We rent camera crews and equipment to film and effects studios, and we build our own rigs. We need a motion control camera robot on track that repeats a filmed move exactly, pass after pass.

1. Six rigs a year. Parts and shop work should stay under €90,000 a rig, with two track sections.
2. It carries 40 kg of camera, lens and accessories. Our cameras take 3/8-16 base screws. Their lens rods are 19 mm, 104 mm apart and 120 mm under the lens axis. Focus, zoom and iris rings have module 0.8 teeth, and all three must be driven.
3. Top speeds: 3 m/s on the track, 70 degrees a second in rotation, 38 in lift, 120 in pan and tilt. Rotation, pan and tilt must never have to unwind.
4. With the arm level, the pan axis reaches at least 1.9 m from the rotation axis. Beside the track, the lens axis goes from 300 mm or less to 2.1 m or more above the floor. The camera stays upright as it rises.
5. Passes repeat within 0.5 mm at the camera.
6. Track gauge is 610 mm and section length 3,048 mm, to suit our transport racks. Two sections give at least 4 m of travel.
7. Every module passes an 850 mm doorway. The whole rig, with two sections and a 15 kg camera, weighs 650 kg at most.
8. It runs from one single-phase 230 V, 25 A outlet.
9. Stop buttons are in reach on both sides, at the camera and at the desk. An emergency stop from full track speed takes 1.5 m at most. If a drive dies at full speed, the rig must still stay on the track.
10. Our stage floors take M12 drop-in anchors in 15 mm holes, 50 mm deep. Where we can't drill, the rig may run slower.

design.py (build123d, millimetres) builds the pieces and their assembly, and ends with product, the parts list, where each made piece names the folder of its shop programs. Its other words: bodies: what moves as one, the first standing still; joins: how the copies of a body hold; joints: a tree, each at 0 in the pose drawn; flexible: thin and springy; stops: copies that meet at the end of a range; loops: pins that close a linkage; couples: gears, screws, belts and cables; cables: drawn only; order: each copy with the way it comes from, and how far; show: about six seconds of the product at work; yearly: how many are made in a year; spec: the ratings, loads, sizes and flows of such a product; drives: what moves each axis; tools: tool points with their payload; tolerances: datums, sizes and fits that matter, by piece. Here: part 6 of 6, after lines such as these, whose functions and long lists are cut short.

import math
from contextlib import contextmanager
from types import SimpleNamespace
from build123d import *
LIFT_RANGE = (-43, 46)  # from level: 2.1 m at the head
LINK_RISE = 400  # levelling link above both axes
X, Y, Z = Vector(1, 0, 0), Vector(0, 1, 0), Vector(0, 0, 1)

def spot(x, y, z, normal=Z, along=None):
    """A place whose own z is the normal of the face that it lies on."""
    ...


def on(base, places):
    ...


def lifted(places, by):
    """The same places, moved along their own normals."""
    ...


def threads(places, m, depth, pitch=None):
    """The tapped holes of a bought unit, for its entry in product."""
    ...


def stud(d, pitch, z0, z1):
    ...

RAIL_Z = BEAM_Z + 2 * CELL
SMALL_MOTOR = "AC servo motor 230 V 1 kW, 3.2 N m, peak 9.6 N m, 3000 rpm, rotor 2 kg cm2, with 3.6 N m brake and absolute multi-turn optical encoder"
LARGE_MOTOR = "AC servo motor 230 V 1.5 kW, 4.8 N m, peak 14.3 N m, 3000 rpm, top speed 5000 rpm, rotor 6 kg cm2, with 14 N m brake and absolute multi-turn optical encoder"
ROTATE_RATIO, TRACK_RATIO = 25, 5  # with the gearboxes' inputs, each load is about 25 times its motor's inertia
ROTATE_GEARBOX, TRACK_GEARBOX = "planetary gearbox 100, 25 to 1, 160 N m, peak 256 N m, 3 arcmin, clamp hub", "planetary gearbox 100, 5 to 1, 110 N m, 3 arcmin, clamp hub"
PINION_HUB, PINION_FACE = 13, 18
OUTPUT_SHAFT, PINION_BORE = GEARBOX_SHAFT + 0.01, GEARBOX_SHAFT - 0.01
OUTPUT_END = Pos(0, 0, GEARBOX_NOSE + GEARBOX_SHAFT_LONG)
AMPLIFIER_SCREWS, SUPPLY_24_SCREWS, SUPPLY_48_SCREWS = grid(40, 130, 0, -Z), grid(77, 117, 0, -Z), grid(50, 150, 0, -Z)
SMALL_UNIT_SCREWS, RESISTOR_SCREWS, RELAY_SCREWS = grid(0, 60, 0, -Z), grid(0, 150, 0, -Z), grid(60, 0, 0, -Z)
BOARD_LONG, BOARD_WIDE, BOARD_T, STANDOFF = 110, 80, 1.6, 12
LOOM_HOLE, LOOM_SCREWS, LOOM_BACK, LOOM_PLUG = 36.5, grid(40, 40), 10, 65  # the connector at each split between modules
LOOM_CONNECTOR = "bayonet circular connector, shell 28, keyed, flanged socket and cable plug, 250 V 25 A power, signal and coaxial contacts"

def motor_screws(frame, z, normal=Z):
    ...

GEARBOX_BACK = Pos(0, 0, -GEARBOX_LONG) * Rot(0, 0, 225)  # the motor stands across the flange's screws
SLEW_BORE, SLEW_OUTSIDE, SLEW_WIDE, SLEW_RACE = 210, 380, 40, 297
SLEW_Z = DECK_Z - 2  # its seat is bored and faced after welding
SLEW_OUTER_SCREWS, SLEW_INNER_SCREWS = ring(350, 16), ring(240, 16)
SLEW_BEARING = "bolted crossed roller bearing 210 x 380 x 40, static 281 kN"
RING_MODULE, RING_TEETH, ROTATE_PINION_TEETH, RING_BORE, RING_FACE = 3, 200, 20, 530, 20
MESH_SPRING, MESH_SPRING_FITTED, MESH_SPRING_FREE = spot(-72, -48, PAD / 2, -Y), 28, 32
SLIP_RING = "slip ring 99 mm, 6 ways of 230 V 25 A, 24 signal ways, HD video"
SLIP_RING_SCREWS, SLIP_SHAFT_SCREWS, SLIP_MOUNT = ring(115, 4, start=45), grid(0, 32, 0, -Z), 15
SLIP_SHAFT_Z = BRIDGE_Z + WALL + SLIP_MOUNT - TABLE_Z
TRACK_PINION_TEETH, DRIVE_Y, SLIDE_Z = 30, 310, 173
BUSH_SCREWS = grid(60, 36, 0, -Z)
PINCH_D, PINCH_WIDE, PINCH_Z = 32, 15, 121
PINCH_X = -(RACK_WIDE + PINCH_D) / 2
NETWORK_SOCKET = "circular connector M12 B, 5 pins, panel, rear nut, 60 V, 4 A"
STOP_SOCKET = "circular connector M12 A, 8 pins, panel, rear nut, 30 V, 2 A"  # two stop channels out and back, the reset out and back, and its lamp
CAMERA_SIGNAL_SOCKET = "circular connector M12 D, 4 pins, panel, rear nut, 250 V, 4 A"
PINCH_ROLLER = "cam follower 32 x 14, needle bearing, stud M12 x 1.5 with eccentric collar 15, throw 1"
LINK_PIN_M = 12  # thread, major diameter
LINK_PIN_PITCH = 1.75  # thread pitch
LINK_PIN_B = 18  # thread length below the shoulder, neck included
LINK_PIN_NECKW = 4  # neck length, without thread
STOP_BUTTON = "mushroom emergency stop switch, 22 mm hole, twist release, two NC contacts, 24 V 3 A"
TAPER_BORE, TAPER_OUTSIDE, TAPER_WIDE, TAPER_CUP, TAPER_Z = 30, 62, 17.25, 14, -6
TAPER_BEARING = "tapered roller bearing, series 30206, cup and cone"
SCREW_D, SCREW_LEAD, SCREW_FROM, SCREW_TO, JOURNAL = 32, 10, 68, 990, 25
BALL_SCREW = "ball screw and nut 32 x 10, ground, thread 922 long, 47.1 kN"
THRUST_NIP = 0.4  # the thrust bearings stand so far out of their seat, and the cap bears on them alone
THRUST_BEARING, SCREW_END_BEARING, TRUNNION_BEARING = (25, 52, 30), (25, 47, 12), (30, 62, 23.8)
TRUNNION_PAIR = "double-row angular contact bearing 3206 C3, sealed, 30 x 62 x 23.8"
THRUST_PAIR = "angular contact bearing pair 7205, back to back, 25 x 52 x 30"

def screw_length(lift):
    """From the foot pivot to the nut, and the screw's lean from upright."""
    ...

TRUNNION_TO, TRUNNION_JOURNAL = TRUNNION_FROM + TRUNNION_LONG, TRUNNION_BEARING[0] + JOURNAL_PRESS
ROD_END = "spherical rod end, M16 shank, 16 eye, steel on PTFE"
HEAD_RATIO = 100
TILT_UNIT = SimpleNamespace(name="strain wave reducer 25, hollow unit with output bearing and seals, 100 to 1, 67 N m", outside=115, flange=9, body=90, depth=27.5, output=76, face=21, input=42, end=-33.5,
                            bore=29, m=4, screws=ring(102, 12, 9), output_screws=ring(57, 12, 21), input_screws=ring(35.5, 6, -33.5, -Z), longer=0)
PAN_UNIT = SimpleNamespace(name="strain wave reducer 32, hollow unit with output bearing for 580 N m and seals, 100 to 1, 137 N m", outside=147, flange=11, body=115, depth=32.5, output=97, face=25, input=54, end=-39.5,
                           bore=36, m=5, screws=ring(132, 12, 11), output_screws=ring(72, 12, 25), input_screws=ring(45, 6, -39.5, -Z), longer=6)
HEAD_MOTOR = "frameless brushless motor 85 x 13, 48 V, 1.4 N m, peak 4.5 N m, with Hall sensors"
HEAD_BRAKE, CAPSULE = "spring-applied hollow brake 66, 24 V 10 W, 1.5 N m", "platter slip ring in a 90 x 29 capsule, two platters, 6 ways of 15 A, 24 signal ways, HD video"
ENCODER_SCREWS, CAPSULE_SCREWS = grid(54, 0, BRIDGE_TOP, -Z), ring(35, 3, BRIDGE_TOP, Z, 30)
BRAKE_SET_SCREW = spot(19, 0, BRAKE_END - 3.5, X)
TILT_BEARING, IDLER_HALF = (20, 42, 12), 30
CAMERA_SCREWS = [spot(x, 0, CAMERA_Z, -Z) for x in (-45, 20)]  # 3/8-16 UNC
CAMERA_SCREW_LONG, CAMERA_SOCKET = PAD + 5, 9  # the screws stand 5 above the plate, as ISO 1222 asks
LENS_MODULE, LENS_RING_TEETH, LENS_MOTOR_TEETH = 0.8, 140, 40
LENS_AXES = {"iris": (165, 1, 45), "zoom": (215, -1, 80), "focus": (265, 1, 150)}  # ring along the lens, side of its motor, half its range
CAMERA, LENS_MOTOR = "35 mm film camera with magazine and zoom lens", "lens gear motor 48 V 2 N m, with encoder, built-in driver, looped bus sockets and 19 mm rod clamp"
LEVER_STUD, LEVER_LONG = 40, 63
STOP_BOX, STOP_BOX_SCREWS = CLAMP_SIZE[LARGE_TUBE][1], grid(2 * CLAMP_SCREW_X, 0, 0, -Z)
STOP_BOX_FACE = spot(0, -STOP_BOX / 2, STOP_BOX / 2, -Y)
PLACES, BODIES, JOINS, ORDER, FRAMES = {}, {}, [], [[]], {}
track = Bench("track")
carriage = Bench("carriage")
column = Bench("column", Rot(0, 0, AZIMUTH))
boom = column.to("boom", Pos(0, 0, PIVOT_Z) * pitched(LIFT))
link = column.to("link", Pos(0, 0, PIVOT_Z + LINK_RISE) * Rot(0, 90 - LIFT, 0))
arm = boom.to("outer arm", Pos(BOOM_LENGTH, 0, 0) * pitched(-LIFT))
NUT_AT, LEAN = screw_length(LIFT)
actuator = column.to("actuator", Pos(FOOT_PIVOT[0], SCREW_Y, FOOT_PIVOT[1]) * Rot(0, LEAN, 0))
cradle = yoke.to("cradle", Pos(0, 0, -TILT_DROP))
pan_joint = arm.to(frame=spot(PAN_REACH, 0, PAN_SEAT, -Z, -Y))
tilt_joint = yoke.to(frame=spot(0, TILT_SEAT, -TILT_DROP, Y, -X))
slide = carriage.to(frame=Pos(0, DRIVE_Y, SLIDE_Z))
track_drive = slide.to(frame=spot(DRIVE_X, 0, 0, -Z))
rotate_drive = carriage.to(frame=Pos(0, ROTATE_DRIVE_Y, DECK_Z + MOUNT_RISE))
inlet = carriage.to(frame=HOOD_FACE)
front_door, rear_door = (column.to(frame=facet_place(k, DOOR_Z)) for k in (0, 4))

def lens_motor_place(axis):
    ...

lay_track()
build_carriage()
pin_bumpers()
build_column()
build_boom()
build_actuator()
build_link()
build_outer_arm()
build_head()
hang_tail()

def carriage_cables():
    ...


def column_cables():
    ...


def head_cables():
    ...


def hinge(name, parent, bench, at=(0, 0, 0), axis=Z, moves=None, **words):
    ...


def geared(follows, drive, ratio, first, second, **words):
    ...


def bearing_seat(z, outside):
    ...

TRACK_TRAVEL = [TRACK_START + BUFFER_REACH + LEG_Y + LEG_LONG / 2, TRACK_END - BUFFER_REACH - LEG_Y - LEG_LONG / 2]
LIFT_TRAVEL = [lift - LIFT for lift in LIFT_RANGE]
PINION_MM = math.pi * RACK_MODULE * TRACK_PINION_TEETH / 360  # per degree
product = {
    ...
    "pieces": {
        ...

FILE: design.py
        "Servo motor": {"bought": SMALL_MOTOR, "material": "aluminium", "finish": "dark grey aluminium", "grams": 3500},
        "Track motor": {"bought": LARGE_MOTOR, "material": "aluminium", "finish": "black paint", "grams": 6900},
        "Servo rotor": {"bought": SMALL_MOTOR, "material": "steel", "finish": "bright steel", "grams": 160},
        "Track rotor": {"bought": LARGE_MOTOR, "material": "steel", "finish": "bright steel", "grams": 160},
        "Rotate gearbox": {"bought": ROTATE_GEARBOX, "material": "steel", "finish": "grey steel", "grams": 3700, "threads": threads(on(GEARBOX_BACK, motor_screws(80, 0, -Z)), 6, 14)},
        "Track gearbox": {"bought": TRACK_GEARBOX, "material": "steel", "finish": "grey steel", "grams": 3500, "threads": threads(on(GEARBOX_BACK, motor_screws(100, 0, -Z)), 8, 14)},
        "Rotate gearbox input": {"bought": ROTATE_GEARBOX, "material": "steel", "finish": "bright steel", "grams": 220},
        "Track gearbox input": {"bought": TRACK_GEARBOX, "material": "steel", "finish": "bright steel", "grams": 220},
        "Rotate gearbox output": {"bought": ROTATE_GEARBOX, "material": "steel", "finish": "bright steel", "grams": 600, "threads": threads([OUTPUT_END], 8, 19)},
        "Track gearbox output": {"bought": TRACK_GEARBOX, "material": "steel", "finish": "bright steel", "grams": 600, "threads": threads([OUTPUT_END], 8, 19)},
        "Servo amplifier": {"bought": "servo amplifier 230 V 1.5 kW, 10 A, peak 30 A, with two-channel safe torque off, 24 V logic input, brake output and braking chopper", "material": "aluminium", "finish": "dark grey plastic", "grams": 1500, "threads": threads(AMPLIFIER_SCREWS, 4, 8)},
        "Logic supply": {"bought": "switch-mode supply unit 24 V 150 W 6.5 A", "material": "aluminium", "finish": "aluminium", "grams": 480, "threads": threads(SUPPLY_24_SCREWS, 3, 8)},
        "Head supply": {"bought": "switch-mode supply unit 48 V 600 W 12.5 A", "material": "aluminium", "finish": "aluminium", "grams": 980, "threads": threads(SUPPLY_48_SCREWS, 4, 8)},
        "Contactor": {"bought": "safety contactor 230 V 32 A, 24 V coil, mirror contacts", "material": "PA6", "finish": "grey plastic", "grams": 420, "threads": threads(SMALL_UNIT_SCREWS, 4, 8)},
        "Mains filter": {"bought": "mains filter 250 V 25 A with two-pole circuit breaker", "material": "steel", "finish": "zinc steel", "grams": 450, "threads": threads(SMALL_UNIT_SCREWS, 4, 8)},
        "Branch breaker": {"bought": "block of four miniature circuit breakers 230 V: C16, C16, C10, C4", "material": "PA6", "finish": "grey plastic", "grams": 450, "threads": threads(SMALL_UNIT_SCREWS, 4, 8)},
        "Safety relay": {"bought": "two-channel safety relay 24 V, PL e, cross-short detection, monitored reset, instant and delayed contacts 6 A", "material": "PA6", "finish": "yellow plastic", "grams": 350, "threads": threads(RELAY_SCREWS, 4, 8)},
        "Brake chopper": {"bought": "shunt regulator for a 48 V rail, clamps at 53 V, 50 W, with its resistor", "material": "aluminium", "finish": "dark grey aluminium", "grams": 190, "threads": threads(SMALL_UNIT_SCREWS, 4, 8)},
        "Camera supply": {"bought": "DC converter 48 V to 24 V, 150 W, short-circuit proof", "material": "aluminium", "finish": "dark grey aluminium", "grams": 200, "threads": threads(SMALL_UNIT_SCREWS, 4, 8)},
        "Loom socket": {"bought": LOOM_CONNECTOR, "material": "aluminium", "finish": "dark grey aluminium", "grams": 90},
        "Loom plug": {"bought": LOOM_CONNECTOR, "material": "aluminium", "finish": "dark grey aluminium", "grams": 140},
        "Cable clip": {"bought": "cable tie mount with M4 insert", "material": "PA6", "finish": "black plastic", "grams": 3, "threads": threads([spot(0, 0, 0, -Z)], 4, 6)},
        "Braking resistor": {"bought": "braking resistor 40 ohm 200 W, aluminium housed", "material": "aluminium", "finish": "aluminium", "grams": 300, "threads": threads(RESISTOR_SCREWS, 4, 8)},
        "Track resistor": {"bought": "braking resistor 20 ohm 300 W, aluminium housed", "material": "aluminium", "finish": "aluminium", "grams": 750, "threads": threads(RESISTOR_SCREWS, 4, 8)},
        "Head amplifier": {"bought": "servo amplifier 48 V 12 A, peak 25 A, with brake output", "material": "aluminium", "finish": "dark grey aluminium", "grams": 160, "threads": threads(SMALL_UNIT_SCREWS, 4, 8)},
        "Interface board": {"folder": "interface_board", "material": "FR4", "finish": "green"},
        "Standoff": {"bought": "hexagon standoff M3 x 12, tapped through", "material": "brass", "finish": "nickel", "grams": 2, "threads": threads([Pos(0, 0, STANDOFF)], 3, STANDOFF)},
        "Earth tag": {"bought": "crimp ring terminal M5 for a 4 mm2 earth wire", "material": "copper", "finish": "nickel", "grams": 2},
        "Toothed washer": {"bought": "toothed lock washer DIN 6797 M5", "material": "spring steel", "finish": "zinc steel", "grams": 0.25},
        "Proximity sensor": {"bought": "proximity limit switch M12 x 1, 24 V, 4 mm, with plug", "material": "brass", "finish": "nickel", "grams": 30, "threads": stud(12, 1, 0, 56)},
        "Folding handle": {"bought": "sprung folding case handle 120 x 76, steel", "material": "mild steel", "finish": "bright zinc steel", "grams": 190},
        "Deck": {"folder": "deck", "material": "aluminium 6061-T6", "finish": "black paint"},
        "Rotate mount": {"folder": "rotate_mount", "material": "aluminium 6061-T6", "finish": "black anodised"},
        "Mount post": {"folder": "mount_post", "material": "alloy steel 42CrMo4", "finish": "blackened steel"},
        "Mount bush": {"bought": "wrapped PTFE bush 20 x 23 x 12", "material": "steel", "finish": "bronze", "grams": 9},
        "Mesh spring": {"bought": f"die spring ISO 10243, heavy, 20 x {MESH_SPRING_FREE} free, 168 N/mm, fitted at {MESH_SPRING_FITTED}", "material": "spring steel", "finish": "red paint", "grams": 28},
        "Spring washer": {"bought": "large washer ISO 7093 M6", "material": "steel", "finish": "blackened steel", "grams": 3},
        "Carriage side": {"folder": "carriage_side", "material": "aluminium 5052-H32", "finish": "black paint"},
        "Service panel": {"folder": "service_panel", "material": "aluminium 5052-H32", "finish": "black paint"},
        "Carriage end": {"folder": "carriage_end", "material": "aluminium 5052-H32", "finish": "black paint"},
        "Drive hood": {"folder": "drive_hood", "material": "aluminium 5052-H32", "finish": "#464b55 paint"},
        "Inlet hood": {"folder": "inlet_hood", "material": "aluminium 5052-H32", "finish": "#464b55 paint"},
        "Inlet panel": {"folder": "inlet_panel", "material": "aluminium 5052-H32", "finish": "black paint"},
        "Umbilical socket": {"bought": "circular connector, flanged inlet with plug, 230 V 32 A and data", "material": "aluminium", "finish": "dark grey aluminium", "grams": 260, "threads": stud(40, 1.5, -22, -8)},
        "Inlet backshell": {"bought": "insulating backshell M40 x 1.5 with three glands, for the umbilical's inlet", "material": "PA6", "finish": "black plastic", "grams": 30, "threads": threads([Pos(0, 0, -10)], 40, 12, 1.5)},
        "Panel socket": {"bought": NETWORK_SOCKET, "material": "brass", "finish": "nickel", "grams": 20, "threads": stud(12, 1, -14, 0)},
        "Stop socket": {"bought": STOP_SOCKET, "material": "brass", "finish": "nickel", "grams": 20, "threads": stud(12, 1, -14, 0)},
        "Camera socket": {"bought": CAMERA_SIGNAL_SOCKET, "material": "brass", "finish": "nickel", "grams": 20, "threads": stud(12, 1, -14, 0)},
        "Panel nut": {"bought": "hex lock nut M12x1, 15 across flats, 2.5 high", "material": "brass", "finish": "nickel", "grams": 2, "threads": threads([Pos(0, 0, 2.5)], 12, 2.5, 1)},
        "Drive box": {"folder": "drive_box", "material": "aluminium 5052-H32", "finish": "black paint"},
        "Carriage rib": {"folder": "carriage_rib", "material": "aluminium 5052-H32", "finish": "black paint"},
        "Slip ring bridge": {"folder": "slip_ring_bridge", "material": "aluminium 5052-H32", "finish": "black paint"},
        "Slide hanger left": {"folder": "slide_hanger_left", "material": "aluminium 5052-H32", "finish": "black paint"},
        "Slide hanger right": {"folder": "slide_hanger_right", "material": "aluminium 5052-H32", "finish": "black paint"},
        "Guard post": {"folder": "guard_post", "material": "aluminium 6061-T6", "finish": "black paint"},
        "Ring guard": {"folder": "ring_guard", "material": "aluminium 5052-H32", "finish": "black paint"},
        "Pinion cover": {"folder": "pinion_cover", "material": "aluminium 5052-H32", "finish": "black paint"},
        "Equipment tray": {"folder": "equipment_tray", "material": "aluminium 5052-H32", "finish": "black paint"},
        "Block shoe": {"folder": "block_shoe", "material": "aluminium 6061-T6", "finish": "black anodised"},
        "Corner leg": {"folder": "corner_leg", "material": "aluminium 6061-T6", "finish": "black anodised"},
        "Keeper plate": {"folder": "keeper_plate", "material": "aluminium 5052-H32", "finish": "anodised aluminium"},
        "Jack mount": {"folder": "jack_mount", "material": "aluminium 6061-T6", "finish": "black anodised"},
        "Jack key": {"folder": "jack_key", "material": "stainless steel 304", "finish": "stainless steel"},
        "Slewing outer ring": {"bought": SLEW_BEARING, "material": "bearing steel", "finish": "ground steel", "grams": 11600},
        "Slewing inner ring": {"bought": SLEW_BEARING, "material": "bearing steel", "finish": "ground steel", "grams": 9700, "threads": threads(lifted(SLEW_INNER_SCREWS, SLEW_WIDE), 12, SLEW_WIDE)},
        "Table hub": {"folder": "table_hub", "material": "aluminium 6061-T6", "finish": "anodised aluminium"},
        "Turntable": {"folder": "turntable", "material": "aluminium 6061-T6", "finish": "black anodised"},
        "Ring gear": {"folder": "ring_gear", "material": "alloy steel 42CrMo4", "finish": "blackened steel"},
        "Rotate pinion": {"folder": "rotate_pinion", "material": "alloy steel 42CrMo4", "finish": "bright steel"},
        "Track pinion": {"folder": "track_pinion", "material": "alloy steel 42CrMo4", "finish": "bright steel"},
        "Slip ring housing": {"bought": SLIP_RING, "material": "aluminium", "finish": "anodised aluminium", "grams": 1500, "threads": threads(lifted(LOOM_SCREWS, 6), 4, LOOM_BACK + 1)},
        "Slip ring shaft": {"bought": SLIP_RING, "material": "steel", "finish": "bright steel", "grams": 700, "threads": threads(on(Pos(0, 0, SLIP_SHAFT_Z), SLIP_SHAFT_SCREWS), 4, 12)},
        "Slip ring mount": {"bought": "rubber buffer mount 15 x 15 M4, stud 10 mm and tapped hole", "material": "steel", "finish": "black rubber", "grams": 7, "threads": [*stud(4, 0.7, -10, 0), *threads([Pos(0, 0, SLIP_MOUNT)], 4, 5)]},
        "Motor slide": {"folder": "motor_slide", "material": "aluminium 6061-T6", "finish": "black anodised"},
        "Slide bearing": {"bought": "linear ball bush 16, long, in aluminium housing", "material": "aluminium", "finish": "aluminium", "grams": 400, "threads": threads(BUSH_SCREWS, 5, 10)},
        "Slide rod": {"folder": "slide_rod", "material": "hardened shaft steel", "finish": "ground steel"},
        "Clamp collar": {"bought": "clamp collar 16 x 34 x 13, slit, with its screw", "material": "steel", "finish": "blackened steel", "grams": 65},
        "Weight collar": {"bought": "clamp collar 20 x 40 x 15, slit, with its screw", "material": "steel", "finish": "bright zinc steel", "grams": 100},
        "Pinch lever": {"folder": "pinch_lever", "material": "alloy steel 42CrMo4", "finish": "blackened steel"},
        "Pinch washer": {"bought": "large washer ISO 7093 M8", "material": "steel", "finish": "blackened steel", "grams": 6},
        "Pinch spacer": {"folder": "pinch_spacer", "material": "stainless steel 304", "finish": "stainless steel"},
        "Pinch stud": {"bought": PINCH_ROLLER, "material": "bearing steel", "finish": "ground steel", "grams": 58, "threads": stud(12, 1.5, 26, 40)},
        "Pinch wheel": {"bought": PINCH_ROLLER, "material": "bearing steel", "finish": "ground steel", "grams": 58},
        "Pinch nut": {"bought": "hex nut M12 x 1.5, self-locking, all steel", "material": "steel", "finish": "zinc steel", "grams": 15, "threads": threads([Pos(0, 0, 10)], 12, 10, 1.5)},
        "Pinch pin": {"bought": "detent pin 8 x 35 with ring, brass", "material": "brass", "finish": "brass", "grams": 28},
        "Column shell": {"folder": "column_shell", "material": "aluminium 5052-H32", "finish": "black paint"},
        "Column foot": {"folder": "column_foot", "material": "aluminium 5052-H32", "finish": "black paint"},
        "Column top": {"folder": "column_top", "material": "aluminium 5052-H32", "finish": "black paint"},
        "Column shoulder": {"folder": "column_shoulder", "material": "aluminium 5052-H32", "finish": "black paint"},
        "Corbel": {"folder": "corbel", "material": "aluminium 6061-T6", "finish": "black anodised"},
        "Front door": {"folder": "front_door", "material": "aluminium 5052-H32", "finish": "black paint"},
        "Door grommet": {"bought": "push-in grommet for a 36 hole in 3 sheet, bore 30", "material": "rubber EPDM", "finish": "black rubber", "grams": 3},
        "Entry plate": {"bought": "push-in cable entry plate for an 80 hole in 6 sheet, seven glands for cables to 11", "material": "rubber EPDM", "finish": "black rubber", "grams": 35},
        "Boom grommet": {"bought": "push-in grommet for an 80 hole in 4 sheet, bore 74", "material": "rubber EPDM", "finish": "black rubber", "grams": 10},
        "Rear door": {"folder": "rear_door", "material": "aluminium 5052-H32", "finish": "black paint"},
        "Link post": {"folder": "link_post", "material": "aluminium 5052-H32", "finish": "black paint"},
        "Actuator shelf": {"folder": "actuator_shelf", "material": "aluminium 5052-H32", "finish": "black paint"},
        "Inner shelf gusset": {"folder": "inner_shelf_gusset", "material": "aluminium 5052-H32", "finish": "black paint"},
        "Outer shelf gusset": {"folder": "outer_shelf_gusset", "material": "aluminium 5052-H32", "finish": "black paint"},
        "Shelf rib": {"folder": "shelf_rib", "material": "aluminium 5052-H32", "finish": "black paint"},
        "Stop button": {"bought": STOP_BUTTON, "material": "PA6", "finish": "yellow plastic", "grams": 45, "threads": stud(22, 1.5, -13, 0)},
        "Stop button head": {"bought": STOP_BUTTON, "material": "PA6", "finish": "red plastic", "grams": 14},
        "Stop button nut": {"bought": "fixing ring M22 x 1.5 for stop button", "material": "PA6", "finish": "grey plastic", "grams": 2, "threads": threads([Pos(0, 0, 6)], 22, 6, 1.5)},
        "Bearing housing": {"folder": "bearing_housing", "material": "aluminium 6061-T6", "finish": "black anodised"},
        "Grease cap": {"bought": "bore end cap VK 47 x 7, NBR on a steel shell", "material": "rubber NBR", "finish": "black rubber", "grams": 16},
        "Pivot seal": {"bought": "felt ring 66 x 78 x 5, self-adhesive", "material": "felt", "finish": "grey felt", "grams": 2},
        "Pivot shim": {"folder": "pivot_shim", "material": "stainless steel 304", "finish": "stainless steel"},
        "Taper bearing cup": {"bought": TAPER_BEARING, "material": "bearing steel", "finish": "ground steel", "grams": 76},
        "Taper bearing cone": {"bought": TAPER_BEARING, "material": "bearing steel", "finish": "ground steel", "grams": 154},
        "Pivot pin": {"folder": "pivot_pin", "material": "alloy steel 42CrMo4", "finish": "blackened steel"},
        "Grease nipple": {"bought": "grease nipple DIN 71412 M8", "material": "steel", "finish": "bright zinc steel", "grams": 6, "threads": stud(8, 1.25, -6, 0)},
        "Cheek": {"folder": "cheek", "material": "aluminium 6061-T6", "finish": "black anodised"},
        "Boom side left": {"folder": "boom_side_left", "material": "aluminium 5052-H32", "finish": "#33373d paint"},
        "Boom side right": {"folder": "boom_side_right", "material": "aluminium 5052-H32", "finish": "#33373d paint"},
        "Nose cover": {"folder": "nose_cover", "material": "aluminium 5052-H32", "finish": "black anodised"},
        "Boom top": {"folder": "boom_top", "material": "aluminium 5052-H32", "finish": "#33373d paint"},
        "Boom floor": {"folder": "boom_floor", "material": "aluminium 5052-H32", "finish": "#33373d paint"},
        "Nut pad": {"folder": "nut_pad", "material": "aluminium 5052-H32", "finish": "#33373d paint"},
        "Boom bulkhead": {"folder": "boom_bulkhead", "material": "aluminium 5052-H32", "finish": "#33373d paint"},
        "Pivot plate": {"folder": "pivot_plate", "material": "aluminium 5052-H32", "finish": "#33373d paint"},
        "Boom flange": {"folder": "boom_flange", "material": "aluminium 5052-H32", "finish": "black paint"},
        "Prong wall": {"folder": "prong_wall", "material": "aluminium 5052-H32", "finish": "#33373d paint"},
        "Prong top": {"folder": "prong_top", "material": "aluminium 5052-H32", "finish": "#33373d paint"},
        "Prong chin": {"folder": "prong_chin", "material": "aluminium 5052-H32", "finish": "#33373d paint"},
        "Prong end": {"folder": "prong_end", "material": "aluminium 5052-H32", "finish": "#33373d paint"},
        "Nose bracket": {"folder": "nose_bracket", "material": "aluminium 6061-T6", "finish": "black anodised"},
        "Tail side": {"folder": "tail_side", "material": "aluminium 5052-H32", "finish": "#33373d paint"},
        "Tail flange": {"folder": "tail_flange", "material": "aluminium 5052-H32", "finish": "black paint"},
        "Tail top": {"folder": "tail_top", "material": "aluminium 5052-H32", "finish": "#33373d paint"},
        "Tail web": {"folder": "tail_web", "material": "aluminium 5052-H32", "finish": "#33373d paint"},
        "Tail floor": {"folder": "tail_floor", "material": "aluminium 5052-H32", "finish": "#33373d paint"},
        "Tail end": {"folder": "tail_end", "material": "aluminium 5052-H32", "finish": "black paint"},
        "Tail hook": {"folder": "tail_hook", "material": "aluminium 6061-T6", "finish": "black anodised"},
        "Weight": {"folder": "weight", "material": "mild steel S235", "finish": "black paint"},
        "Weight rod": {"folder": "weight_rod", "material": "mild steel S235", "finish": "zinc steel"},
        "Rod washer": {"bought": "large washer ISO 7093 M10", "material": "steel", "finish": "blackened steel", "grams": 12},
        "Trunnion washer": {"bought": "large washer ISO 7093 M12", "material": "steel", "finish": "blackened steel", "grams": 22},
        "Strap": {"bought": "woven polyester strap 25 mm, 500 daN", "material": "fabric", "finish": "#7a5a38 fabric", "grams": 45, "flexible": True},
        "Strap ratchet": {"bought": "ratchet buckle for 25 mm strap", "material": "steel", "finish": "bright zinc steel", "grams": 260},
        "Actuator box": {"folder": "actuator_box", "material": "aluminium 5052-H32", "finish": "black paint"},
        "Actuator foot": {"folder": "actuator_foot", "material": "aluminium 6061-T6", "finish": "black anodised"},
        "Thrust cap": {"folder": "thrust_cap", "material": "mild steel S235", "finish": "zinc steel"},
        "Actuator head": {"folder": "actuator_head", "material": "aluminium 6061-T6", "finish": "black anodised"},
        "Actuator cap": {"bought": "domed push-in plug for a 41 hole, chromed", "material": "LDPE", "finish": "chrome", "grams": 12},
        "Bearing spring": {"bought": "wave spring for a 47 bearing seat, 3.2 free, 130 N at 2", "material": "spring steel", "finish": "blackened steel", "grams": 4},
        "Nut block": {"folder": "nut_block", "material": "aluminium 6061-T6", "finish": "anodised aluminium"},
        "Guide bush": {"bought": "sintered bronze bush 12 x 16 x 25", "material": "sintered bronze", "finish": "bronze", "grams": 15},
        "Guide rod": {"folder": "guide_rod", "material": "hardened shaft steel", "finish": "ground steel"},
        "Lift screw": {"bought": BALL_SCREW, "material": "bearing steel", "finish": "bright steel", "grams": 5700, "threads": [*stud(SCREW_D, SCREW_LEAD, SCREW_FROM, SCREW_TO), *stud(JOURNAL, 1.5, 22, 38)]},
        "Lift nut": {"bought": BALL_SCREW, "material": "bearing steel", "finish": "grey steel", "grams": 935, "threads": threads([Pos(0, 0, 12)], SCREW_D, 90, SCREW_LEAD)},
        "Screw lock nut": {"bought": "precision lock nut M25 x 1.5", "material": "steel", "finish": "blackened steel", "grams": 55, "threads": threads([Pos(0, 0, 12)], JOURNAL, 12, 1.5)},
        "Coupling": {"bought": "bellows coupling 40, bores 19 and 20, clamp hubs, 15 N m", "material": "aluminium", "finish": "aluminium", "grams": 110},
        "Stop ring": {"bought": "rubber buffer ring 52 x 36 x 12", "material": "rubber NBR", "finish": "black rubber", "grams": 16},
        "Thrust bearing outer": {"bought": THRUST_PAIR, "material": "bearing steel", "finish": "ground steel", "grams": 170},
        "Thrust bearing inner": {"bought": THRUST_PAIR, "material": "bearing steel", "finish": "ground steel", "grams": 90},
        "Screw bearing outer": {"bought": "BEARING 6005", "material": "bearing steel", "finish": "ground steel", "grams": 55},
        "Screw bearing inner": {"bought": "BEARING 6005", "material": "bearing steel", "finish": "ground steel", "grams": 25},
        "Trunnion bearing outer": {"bought": TRUNNION_PAIR, "material": "bearing steel", "finish": "ground steel", "grams": 200},
        "Trunnion bearing inner": {"bought": TRUNNION_PAIR, "material": "bearing steel", "finish": "ground steel", "grams": 90},
        "Tilt bearing outer": {"bought": "BEARING 6004", "material": "bearing steel", "finish": "ground steel", "grams": 46},
        "Tilt bearing inner": {"bought": "BEARING 6004", "material": "bearing steel", "finish": "ground steel", "grams": 22},
        "Trunnion": {"folder": "trunnion", "material": "alloy steel 42CrMo4", "finish": "blackened steel"},
        "Trunnion spacer": {"folder": "trunnion_spacer", "material": "mild steel S235", "finish": "blackened steel"},
        "Trunnion block": {"folder": "trunnion_block", "material": "aluminium 6061-T6", "finish": "black anodised"},
        "Foot fork": {"folder": "foot_fork", "material": "aluminium 6061-T6", "finish": "black anodised"},
        "Nut fork": {"folder": "nut_fork", "material": "aluminium 6061-T6", "finish": "black anodised"},
        "Fork bush": {"bought": "flanged composite bush 12 x 14 x 9, flange 20", "material": "mild steel strip with sintered bronze and PTFE lining", "finish": "tin-plated steel", "grams": 4},
        "Fork pin": {"bought": "ISO2338 12x20", "finish": "ground steel"},
        "Link tube": {"bought": "carbon fibre tube 60 x 56, 1280 long", "material": "carbon fibre", "finish": "black plastic", "grams": 720},
        "Link plug": {"folder": "link_plug", "material": "aluminium 6061-T6", "finish": "anodised aluminium"},
        "Rod end": {"bought": ROD_END, "material": "zinc steel", "finish": "zinc steel", "grams": 132, "threads": stud(16, 2, 26, 66)},
        "Rod end ball": {"bought": ROD_END, "material": "bearing steel", "finish": "chrome", "grams": 53},
        "Link pin": {"bought": "shoulder screw 16 x 40, M12, ISO 7379, 12.9", "material": "alloy steel 12.9", "finish": "blackened steel", "grams": 108.2, "threads": stud(LINK_PIN_M, LINK_PIN_PITCH, -LINK_PIN_B, -LINK_PIN_NECKW)},
        "Arm side left": {"folder": "arm_side_left", "material": "aluminium 5052-H32", "finish": "#33373d paint"},
        "Arm side right": {"folder": "arm_side_right", "material": "aluminium 5052-H32", "finish": "#33373d paint"},
        "Arm front": {"folder": "arm_front", "material": "aluminium 5052-H32", "finish": "#33373d paint"},
        "Arm top": {"folder": "arm_top", "material": "aluminium 5052-H32", "finish": "#33373d paint"},
        "Arm back": {"folder": "arm_back", "material": "aluminium 5052-H32", "finish": "#33373d paint"},
        "Arm rib": {"folder": "arm_rib", "material": "aluminium 5052-H32", "finish": "#33373d paint"},
        "Arm lug": {"folder": "arm_lug", "material": "aluminium 5052-H32", "finish": "#33373d paint"},
        "Link lug": {"folder": "link_lug", "material": "aluminium 5052-H32", "finish": "#33373d paint"},
        "Jib end": {"folder": "jib_end", "material": "aluminium 5052-H32", "finish": "#33373d paint"},
        "Tilt housing": {"folder": "tilt_housing", "material": "aluminium 6061-T6", "finish": "black anodised"},
        "Pan housing": {"folder": "pan_housing", "material": "aluminium 6061-T6", "finish": "black anodised"},
        "Tilt reducer case": {"bought": TILT_UNIT.name, "material": "steel", "finish": "grey steel", "grams": 1428},
        "Tilt reducer output": {"bought": TILT_UNIT.name, "material": "steel", "finish": "bright steel", "grams": 420, "threads": threads(TILT_UNIT.output_screws, TILT_UNIT.m, 9)},
        "Tilt reducer input": {"bought": TILT_UNIT.name, "material": "steel", "finish": "bright steel", "grams": 200, "threads": threads(TILT_UNIT.input_screws, TILT_UNIT.m - 1, 7)},
        "Pan reducer case": {"bought": PAN_UNIT.name, "material": "steel", "finish": "grey steel", "grams": 3060},
        "Pan reducer output": {"bought": PAN_UNIT.name, "material": "steel", "finish": "bright steel", "grams": 900, "threads": threads(PAN_UNIT.output_screws, PAN_UNIT.m, 9)},
        "Pan reducer input": {"bought": PAN_UNIT.name, "material": "steel", "finish": "bright steel", "grams": 400, "threads": threads(PAN_UNIT.input_screws, PAN_UNIT.m - 1, 7)},
        "Head stator": {"bought": HEAD_MOTOR, "material": "electrical steel", "finish": "copper", "grams": 332},
        "Head rotor": {"bought": HEAD_MOTOR, "material": "steel", "finish": "nickel", "grams": 80},
        "Tilt rotor shaft": {"folder": "tilt_rotor_shaft", "material": "aluminium 7075-T6", "finish": "aluminium"},
        "Pan rotor shaft": {"folder": "pan_rotor_shaft", "material": "aluminium 7075-T6", "finish": "aluminium"},
        "Head brake": {"bought": HEAD_BRAKE, "material": "steel", "finish": "blackened steel", "grams": 310},
        "Brake hub": {"bought": HEAD_BRAKE, "material": "steel", "finish": "bright steel", "grams": 90, "threads": threads([BRAKE_SET_SCREW], 4, 5)},

        "Encoder ring": {"bought": "optical encoder ring 44, bore 28, 4096 lines", "material": "stainless steel", "finish": "stainless steel", "grams": 18},
        "Output ring": {"bought": "absolute magnetic encoder ring 40, bore 20, 17 bit", "material": "stainless steel", "finish": "stainless steel", "grams": 12},
        "Encoder head": {"bought": "dual encoder read head, ring form 62, 5 V, for an optical motor ring and an absolute output ring", "material": "PA6", "finish": "black plastic", "grams": 22, "threads": threads(ENCODER_SCREWS, 3, 7)},
        "Joint bridge": {"folder": "joint_bridge", "material": "steel DC01", "finish": "zinc steel"},
        "Capsule body": {"bought": CAPSULE, "material": "PA6", "finish": "black plastic", "grams": 260, "threads": threads(lifted(CAPSULE_SCREWS, -2), 3, 6)},
        "Capsule rotor": {"bought": CAPSULE, "material": "PA6", "finish": "grey plastic", "grams": 15},
        "Cable tube": {"folder": "cable_tube", "material": "aluminium 6061-T6", "finish": "aluminium"},
        "Catch ring": {"folder": "catch_ring", "material": "aluminium 6061-T6", "finish": "black anodised"},
        "Tilt hub": {"folder": "tilt_hub", "material": "aluminium 6061-T6", "finish": "black anodised"},
        "Pan hub": {"folder": "pan_hub", "material": "aluminium 6061-T6", "finish": "black anodised"},
        "Pan cover": {"folder": "pan_cover", "material": "PA12", "finish": "black plastic"},
        "Tilt cover": {"folder": "tilt_cover", "material": "PA12", "finish": "black plastic"},
        "Large clamp": {"folder": "large_clamp", "material": "aluminium 6061-T6", "finish": "black anodised"},
        "Small clamp": {"folder": "small_clamp", "material": "aluminium 6061-T6", "finish": "black anodised"},
        "Lever washer": {"bought": "large washer ISO 7093 M6", "material": "steel", "finish": "blackened steel", "grams": 3},
        "Clamping lever": {"bought": "adjustable clamping lever 63, stud M6 x 40", "material": "steel", "finish": "black paint", "grams": 70, "threads": stud(6, 1, -LEVER_STUD, 0)},
        "Large tube plug": {"bought": "ribbed plug for round tube 38 x 3", "material": "LDPE", "finish": "black plastic", "grams": 5},
        "Small tube plug": {"bought": "ribbed plug for round tube 30 x 3", "material": "LDPE", "finish": "black plastic", "grams": 3},
        "Top tube": {"folder": "top_tube", "material": "aluminium 6063-T6", "finish": "black anodised"},
        "Drive tube": {"folder": "drive_tube", "material": "aluminium 6063-T6", "finish": "black anodised"},
        "Idler tube": {"folder": "idler_tube", "material": "aluminium 6063-T6", "finish": "black anodised"},
        "Swing tube": {"folder": "swing_tube", "material": "aluminium 6063-T6", "finish": "black anodised"},
        "Platform tube": {"folder": "platform_tube", "material": "aluminium 6063-T6", "finish": "black anodised"},
        "Pan plate": {"folder": "pan_plate", "material": "aluminium 6061-T6", "finish": "black anodised"},
        "Stop box": {"bought": "push-button box 120 x 56 x 56 with one M22 hole and two M6 inserts", "material": "ABS", "finish": "black plastic", "grams": 110, "threads": [*threads(STOP_BOX_SCREWS, 6, 14), *threads([STOP_BOX_FACE], 22, 14, 1.5)]},
        "Cradle plate": {"folder": "cradle_plate", "material": "aluminium 6061-T6", "finish": "black anodised"},
        "Tilt axle": {"folder": "tilt_axle", "material": "stainless steel 303", "finish": "stainless steel"},
        "Idler block": {"folder": "idler_block", "material": "aluminium 6061-T6", "finish": "black anodised"},
        "Camera plate": {"folder": "camera_plate", "material": "aluminium 6061-T6", "finish": "black anodised"},
        "Rod bracket": {"folder": "rod_bracket", "material": "aluminium 6061-T6", "finish": "black anodised"},
        "Lens rod": {"bought": "19 mm studio lens rod, 190 long", "material": "stainless steel", "finish": "stainless steel", "grams": 120},
        "Camera screw": {"bought": "camera screw 3/8-16 x 17", "material": "stainless steel", "finish": "stainless steel", "grams": 22, "threads": stud(9.525, 1.5875, -CAMERA_SCREW_LONG, 0)},
        "Camera": {"bought": CAMERA, "material": "aluminium", "finish": "black paint", "grams": 13500, "threads": threads(CAMERA_SCREWS, 9.525, CAMERA_SOCKET, 1.5875)},
        "Eyecup": {"bought": CAMERA, "material": "leather", "finish": "#a58a6a leather", "grams": 30},
        "Lens ring": {"bought": CAMERA, "material": "aluminium", "finish": "black anodised", "grams": 65},
        "Lens motor": {"bought": LENS_MOTOR, "material": "aluminium", "finish": "black anodised", "grams": 240},
        "Lens motor gear": {"bought": LENS_MOTOR, "material": "steel", "finish": "bright steel", "grams": 55},
        "Button screw M3x6, thread lock": {"bought": "ISO7380 M3x6", "finish": "stainless steel"},
        "Button screw M4x8, thread lock": {"bought": "ISO7380 M4x8", "finish": "stainless steel"},
        "Button screw M5x12": {"bought": "ISO7380 M5x12", "finish": "stainless steel"},
        "Button screw M5x30": {"bought": "ISO7380 M5x30", "finish": "stainless steel"},
        "Button screw M6x12, thread lock": {"bought": "ISO7380 M6x12", "finish": "stainless steel"},
        "Button screw M6x16": {"bought": "ISO7380 M6x16", "finish": "stainless steel"},
        "Cap screw M3x6, thread lock": {"bought": "ISO4762 M3x6", "finish": "blackened steel"},
        "Cap screw M3x8": {"bought": "ISO4762 M3x8", "finish": "blackened steel"},
        "Cap screw M3x25": {"bought": "ISO4762 M3x25", "finish": "blackened steel"},
        "Cap screw M3x30": {"bought": "ISO4762 M3x30", "finish": "blackened steel"},
        "Cap screw M4x8, thread lock": {"bought": "ISO4762 M4x8", "finish": "blackened steel"},
        "Cap screw M4x10": {"bought": "ISO4762 M4x10", "finish": "blackened steel"},
        "Cap screw M4x12": {"bought": "ISO4762 M4x12", "finish": "blackened steel"},
        "Cap screw M4x16": {"bought": "ISO4762 M4x16", "finish": "blackened steel"},
        "Cap screw M4x18": {"bought": "ISO4762 M4x18", "finish": "blackened steel"},
        "Cap screw M4x20": {"bought": "ISO4762 M4x20", "finish": "blackened steel"},
        "Cap screw M4x30": {"bought": "ISO4762 M4x30", "finish": "blackened steel"},
        "Cap screw M5x8, thread lock": {"bought": "ISO4762 M5x8", "finish": "blackened steel"},
        "Cap screw M5x10, thread lock": {"bought": "ISO4762 M5x10", "finish": "blackened steel"},
        "Cap screw M5x12": {"bought": "ISO4762 M5x12", "finish": "blackened steel"},
        "Cap screw M5x16": {"bought": "ISO4762 M5x16", "finish": "blackened steel"},
        "Cap screw M5x20": {"bought": "ISO4762 M5x20", "finish": "blackened steel"},
        "Cap screw M5x45": {"bought": "ISO4762 M5x45", "finish": "blackened steel"},
        "Cap screw M6x14": {"bought": "ISO4762 M6x14", "finish": "blackened steel"},
        "Cap screw M6x16": {"bought": "ISO4762 M6x16", "finish": "blackened steel"},
        "Cap screw M6x18": {"bought": "ISO4762 M6x18", "finish": "blackened steel"},
        "Cap screw M6x20": {"bought": "ISO4762 M6x20", "finish": "blackened steel"},
        "Cap screw M6x25": {"bought": "ISO4762 M6x25", "finish": "blackened steel"},
        "Cap screw M6x30": {"bought": "ISO4762 M6x30", "finish": "blackened steel"},
        "Cap screw M6x35": {"bought": "ISO4762 M6x35", "finish": "blackened steel"},
        "Cap screw M6x40": {"bought": "ISO4762 M6x40", "finish": "blackened steel"},
        "Cap screw M6x70, thread lock": {"bought": "ISO4762 M6x70", "finish": "blackened steel"},
        "Cap screw M8x16, thread lock": {"bought": "ISO4762 M8x16", "finish": "blackened steel"},
        "Cap screw M8x20": {"bought": "ISO4762 M8x20", "finish": "blackened steel"},
        "Cap screw M8x25": {"bought": "ISO4762 M8x25", "finish": "blackened steel"},
        "Cap screw M8x30": {"bought": "ISO4762 M8x30", "finish": "blackened steel"},
        "Cap screw M8x40": {"bought": "ISO4762 M8x40", "finish": "blackened steel"},
        "Cap screw M8x45": {"bought": "ISO4762 M8x45", "finish": "blackened steel"},
        "Cap screw M10x20, thread lock": {"bought": "ISO4762 M10x20", "finish": "blackened steel"},
        "Cap screw M10x25": {"bought": "ISO4762 M10x25", "finish": "blackened steel"},
        "Cap screw M10x55": {"bought": "ISO4762 M10x55", "finish": "blackened steel"},
        "Cap screw M12x25, thread lock": {"bought": "ISO4762 M12x25", "finish": "blackened steel"},
        "Cap screw M12x40": {"bought": "ISO4762 M12x40", "finish": "blackened steel"},
        "Cap screw M12x70": {"bought": "ISO4762 M12x70", "finish": "blackened steel"},
        "Countersunk screw M3x8": {"bought": "ISO10642 M3x8", "finish": "blackened steel"},
        "Countersunk screw M4x8, thread lock": {"bought": "ISO10642 M4x8", "finish": "blackened steel"},
        "Countersunk screw M4x10": {"bought": "ISO10642 M4x10", "finish": "blackened steel"},
        "Countersunk screw M4x16": {"bought": "ISO10642 M4x16", "finish": "blackened steel"},
        "Countersunk screw M5x16": {"bought": "ISO10642 M5x16", "finish": "blackened steel"},
        "Countersunk screw M6x20": {"bought": "ISO10642 M6x20", "finish": "blackened steel"},
        "Countersunk screw M6x25": {"bought": "ISO10642 M6x25", "finish": "blackened steel"},
        "Countersunk screw M6x35": {"bought": "ISO10642 M6x35", "finish": "blackened steel"},
        "Countersunk screw M8x25": {"bought": "ISO10642 M8x25", "finish": "blackened steel"},
        "Countersunk screw M8x30": {"bought": "ISO10642 M8x30", "finish": "blackened steel"},
        "Lock nut M12": {"bought": "ISO7040 M12", "finish": "zinc steel"},
        "Nut M4": {"bought": "ISO4032 M4", "finish": "zinc steel"},
        "Nut M5": {"bought": "ISO4032 M5", "finish": "zinc steel"},
        "Nut M8": {"bought": "ISO4032 M8", "finish": "zinc steel"},
        "Nut M10": {"bought": "ISO4032 M10", "finish": "zinc steel"},
        "Set screw M4x5, thread lock": {"bought": "ISO4026 M4x5", "finish": "blackened steel"},
        "Set screw M5x8, thread lock": {"bought": "ISO4026 M5x8", "finish": "blackened steel"},
        "Set screw M5x10, thread lock": {"bought": "ISO4026 M5x10", "finish": "blackened steel"},
        "Set screw M6x8, thread lock": {"bought": "ISO4026 M6x8", "finish": "blackened steel"},
        "Stainless screw M8x40": {"bought": "ISO4762 M8x40", "finish": "stainless steel"},
        "Stainless screw M10x25": {"bought": "ISO4762 M10x25", "finish": "stainless steel"},
        "Thin nut M12": {"bought": "ISO4035 M12", "finish": "blackened steel"},
        "Thin nut M16": {"bought": "ISO4035 M16", "finish": "blackened steel"},
    },
    # The camera is the customer's. It is listed because it carries the driven lens rings, and the 40 kg payload is counted on top of it
    "bodies": BODIES,
    "joins": JOINS,
    "joints": [
        {"name": "track", "type": "slide", "on": "track", "moves": "carriage", "at": [0, 0, RAIL_Z], "axis": [0, 1, 0], "range": TRACK_TRAVEL},
        hinge("track pinion", "carriage", track_drive, axis=-Z, moves="track pinion"),
        hinge("track rotor", "carriage", track_drive, axis=-Z, moves="track rotor"),
        hinge("pinch wheel", "carriage", slide, (PINCH_X, 0, PINCH_Z - SLIDE_Z), moves="pinch wheel"),
        hinge("rotate", "carriage", column, (0, 0, SLEW_Z + SLEW_WIDE / 2)),
        hinge("rotate pinion", "carriage", rotate_drive, moves="rotate pinion"),
        hinge("rotate rotor", "carriage", rotate_drive, moves="rotate rotor"),
        hinge("lift", "column", boom, axis=-Y, range=LIFT_TRAVEL),
        hinge("nose", "boom", arm, axis=Y, range=LIFT_TRAVEL),
        hinge("link", "column", link, axis=-Y, range=LIFT_TRAVEL),
        hinge("actuator", "column", actuator, axis=Y),
        {"name": "lift nut", "type": "slide", "on": "actuator", "moves": "lift nut", "at": actuator.point(z=NUT_AT), "axis": actuator.way(Z),
         "range": [screw_length(lift)[0] - NUT_AT for lift in LIFT_RANGE]},
        hinge("lift screw", "actuator", actuator, moves="lift screw"),
        hinge("pan", "outer arm", pan_joint, axis=-Z, moves="yoke"),
        hinge("pan rotor", "outer arm", pan_joint, axis=-Z, moves="pan rotor"),
        hinge("tilt", "yoke", tilt_joint, axis=-Z, moves="cradle"),
        hinge("tilt rotor", "yoke", tilt_joint, axis=-Z, moves="tilt rotor"),
        *[hinge(axis, "cradle", cradle, (x, 0, 0), X, f"{axis} ring", range=[-turn, turn]) for axis, (x, _, turn) in LENS_AXES.items()],
        *[hinge(f"{axis} motor", "cradle", cradle.to(f"{axis} motor", lens_motor_place(axis))) for axis in LENS_AXES],
    ],
    "loops": [
        {"between": ["link", "outer arm"], "at": arm.point(z=LINK_RISE), "axis": arm.way(Y)},
        {"between": ["lift nut", "boom"], "at": actuator.point(z=NUT_AT), "axis": actuator.way(Y)},
    ],
    "couples": [
        geared("track pinion", "track", 1 / PINION_MM, "Track pinion-1", "Rack-2"),
        geared("track rotor", "track pinion", TRACK_RATIO, "Track gearbox input-1", "Track gearbox output-1", unit=True),
        {"follows": "pinch wheel", "drive": "track", "between": ["Pinch wheel-1", "Rack-2"], "friction": True},
        geared("rotate pinion", "rotate", -RING_TEETH / ROTATE_PINION_TEETH, "Rotate pinion-1", "Ring gear-1"),
        geared("rotate rotor", "rotate pinion", ROTATE_RATIO, "Rotate gearbox input-1", "Rotate gearbox output-1", unit=True),
        geared("lift screw", "lift nut", -360 / SCREW_LEAD, "Lift screw-1", "Lift nut-1", unit=True),
        *[geared(f"{axis} rotor", axis, -HEAD_RATIO, f"{axis.title()} reducer input-1", f"{axis.title()} reducer output-1", unit=True) for axis in ("pan", "tilt")],
        *[geared(f"{axis} motor", axis, -LENS_RING_TEETH / LENS_MOTOR_TEETH, f"Lens motor gear-{k}", f"Lens ring-{k}") for k, axis in enumerate(LENS_AXES, 1)],
    ],
    # The controller's limits slow the carriage first. Over the last 1.1 m the slow-down cam has the amplifier hold it to 1.4 m/s toward that end, and shut the brake if it is more; the limit cam bars that way alone.
    # The heaviest rig (610 kg) with a dead drive is slowed from 3 m/s by the brake (2,330 N, after 50 ms), and meets the buffer at 1.3 m/s: 0.5 kJ, and 3.3 kN at most, to which the brake adds 2.3.
    # That pulls a trailing block up with less than 3.6 kN and aside with less than 1.2 kN, on two rail screws. The buffer's share goes by the bumper's pins and the brackets' dowels into the anchors, 1.1 kN each.
    "stops": [
        {"joint": "track", "at": TRACK_TRAVEL[0], "between": ["Corner leg-4", "Buffer pad-1"]},
        {"joint": "track", "at": TRACK_TRAVEL[1], "between": ["Corner leg-3", "Buffer pad-2"]},
    ],
    # The pan bearing takes 580 N m. With the full payload, moves planned at 3 m/s2 on the track and 70 deg/s2 on rotate ask 285 of it, an emergency stop at both peaks 440, and buffer and brake together 505.
    # All moves at full torque need the track bolted down by its twelve anchors. On a loose track, and only with outriggers, the controller keeps lift and rotate to 1,500 N m and the track to 1 m/s.
    "drives": [
        {"joint": "track", "by": ["Track motor-1", "Track rotor-1"], "rated": 475, "peak": 2250, "speed": 3000, "brake": True},  # rated at top speed, 4,775 rpm
        {"joint": "rotate", "by": ["Servo motor-1", "Servo rotor-1"], "rated": 700, "peak": 2100, "speed": 70, "brake": True},
        {"joint": "lift", "by": ["Servo motor-2", "Servo rotor-2"], "rated": 750, "peak": 2250, "speed": 38, "brake": True},
        *[{"joint": axis, "by": [f"Head stator-{k}", f"Head rotor-{k}"], "rated": 67, "peak": 157, "speed": 120, "brake": True} for k, axis in enumerate(("pan", "tilt"), 1)],
        *[{"joint": axis, "by": [f"Lens motor-{k}", f"Lens motor gear-{k}"], "rated": 2, "peak": 4, "speed": 180} for k, axis in enumerate(LENS_AXES, 1)],
    ],
    "tools": [{"on": "Camera plate-1", "at": cradle.point(), "payload_kg": 40}],
    # Rails. 230 V 25 A: umbilical, filter and main breaker, both contactors in series (4 mm2), then three branch breakers with 1.5 mm2 leads: C16 to servo amplifier 1, C10 to amplifier 2,
    # and C16 over the rotate slip ring to amplifier 3 and the head supply. A C4 breaker ahead of the contactors feeds the logic supply by 0.75 mm2.
    # 24 V 6.5 A: logic supply to the safety relay, both interface boards, each with its own fuse, and the servo amplifiers' logic, which keeps the encoders' counts through a stop.
    # 48 V 12.5 A: head supply, by the 12 mm loom, to the pan amplifier in the outer arm, where the brake chopper clamps it at 53 V, and over the capsules to the tilt amplifier and the lens motors.
    # 24 V 6 A in the arm: camera supply to the brake inputs of both head amplifiers and, over both capsules, to the camera.
    # Earth: from the inlet to a screw on its panel, and from the filter to screws on a carriage rib and on the tray and, over the rotate slip ring, to one inside the column and one on each door.
    # Network: from the umbilical to servo amplifiers 1 and 2, over the rotate slip ring to amplifier 3, and in the loom to the head, where it runs from amplifier to amplifier with the 48 V.
    # Modules: column, boom and outer arm part at three loom connectors, on the slip ring, the column's top and the arm's back. All leads on doors and tray end in plug-in terminals.
    # Track and rotate: servo amplifiers 1 and 2 in the carriage (10 A, peak 30 A); a 9 mm cable with the brake pair, and a 6 mm encoder cable, to each motor.
    # Each has its own resistor. At 390 V the track's 20 ohm pass 7.6 kW, against the 6.75 kW of a stop at peak force from 3 m/s, and rotate's 40 ohm 3.8 kW, against 2.6 kW.
    # Lift: servo amplifier 3 on the rear door, with braking resistor 2 beside it (590 W for 2 s at most); the same two cables through the front door's grommet.
    # Each amplifier lifts its own motor's brake, only while it holds the load, and drops it on any fault.
    # Pan and tilt: head amplifier 1 in the outer arm and 2 under the pan plate (12 A, peak set to the capsule's 15 A); from each, 5 mm to the stator, 3 mm to the dual encoder and 3 mm to the brake.
    # Focus, zoom and iris: each motor has its own driver. One 5 mm cable with 48 V and the bus runs from head amplifier 2 over the tilt capsule, and loops on from motor to motor. Camera power and video take the 7 mm cable beside it.
    # Of a capsule's 6 power and 24 signal ways, pan uses 5 (48 V, 24 V, earth) and 8 (network 4, stop channels 4), and tilt 5 and 4.
    # Interface board 1 takes the track's two slow-down and two limit sensors, board 2 the lift's; the rotate datum goes straight to amplifier 2. The datums only check the encoders.
    # Each board hands its sensors on by copper alone to the amplifiers' inputs, and its controller only reports them to the desk.
    # Stop chain: two channels run from the safety relay through the desk's button, the column's two and the head's, and back in the same leads and rings; a short between them trips it.
    # Its instant contact has the amplifiers brake at their peak (1.2 m from 3 m/s). After 1 s its delayed contacts open both safe-torque-off channels of each servo amplifier, their 24 V for
    # the brakes, and both contactors, which also cut the head. It resets only from the desk, and only if both contactors' mirror contacts have closed. There is no fan.
    # The desk's stop lead has the only 8-pin socket: four pins for the channels, two for the reset. Network and camera sockets are coded apart from it and from each other.
    # Tray, ribs and entry plates shut the 230 V bay against a finger, and a backshell covers the inlet.
    "cables": [*carriage_cables(), *column_cables(), *head_cables()],
    "order": ORDER[0],
    "tolerances": {
        "Bearing housing": bearing_seat(0, TAPER_OUTSIDE),
        "Trunnion block": bearing_seat(TRUNNION_TO - 6, TRUNNION_BEARING[1]),
        "Idler block": bearing_seat(-6, TILT_BEARING[1]),
        **{name: {"general": "ISO 2768-mK", "features": [{"at": [0, 0, PINION_HUB], "d": PINION_BORE, "size": "JS6", "ra": 0.8}]} for name in ("Rotate pinion", "Track pinion")},
        "Actuator foot": {"general": "ISO 2768-mK", "datums": [[0, 50, SCREW_FROM - THRUST_NIP]], "features": [{"at": [24.5, 0, SCREW_FROM - THRUST_BEARING[2]], "place": 0.05}]},
        # The cheeks, and the nose brackets, are lined up on one mandrel through both bores, and the ring gear is clocked true on the bearing, before they are reamed.
        "together": [["Cheek", "Column top"], ["Nose bracket", "Prong end"], ["Ring gear", "Turntable"], ["Column foot", "Turntable"], ["Rack", "Rack splice"], ["Anchor bracket", "Beam"]],
    },
    "show": [
        {"move": {"track": -1200, "rotate": -35, "lift": -30, "pan": 45, "tilt": 20, "focus": 90}, "seconds": 2},
        {"move": {"track": 700, "rotate": 70, "lift": 35, "pan": -80, "tilt": -40, "zoom": 60, "focus": -90}, "seconds": 3},
        {"move": {"track": 0, "rotate": 0, "lift": 0, "pan": 0, "tilt": 0, "zoom": 0, "focus": 0, "iris": 30}, "seconds": 2},
    ],
    # The ten weights balance the camera as mounted. The spare rod takes a second row: five more plates for a 40 kg camera, seven for 40 kg on top of this one.
    # Weights go on before the camera, with the boom along the track. They are changed at the track's end, with the head beyond the bumper and let down until the nut rests on its stop ring.
    "spec": {"grams": 613000, "volts": 230, "watts": 4000},
}
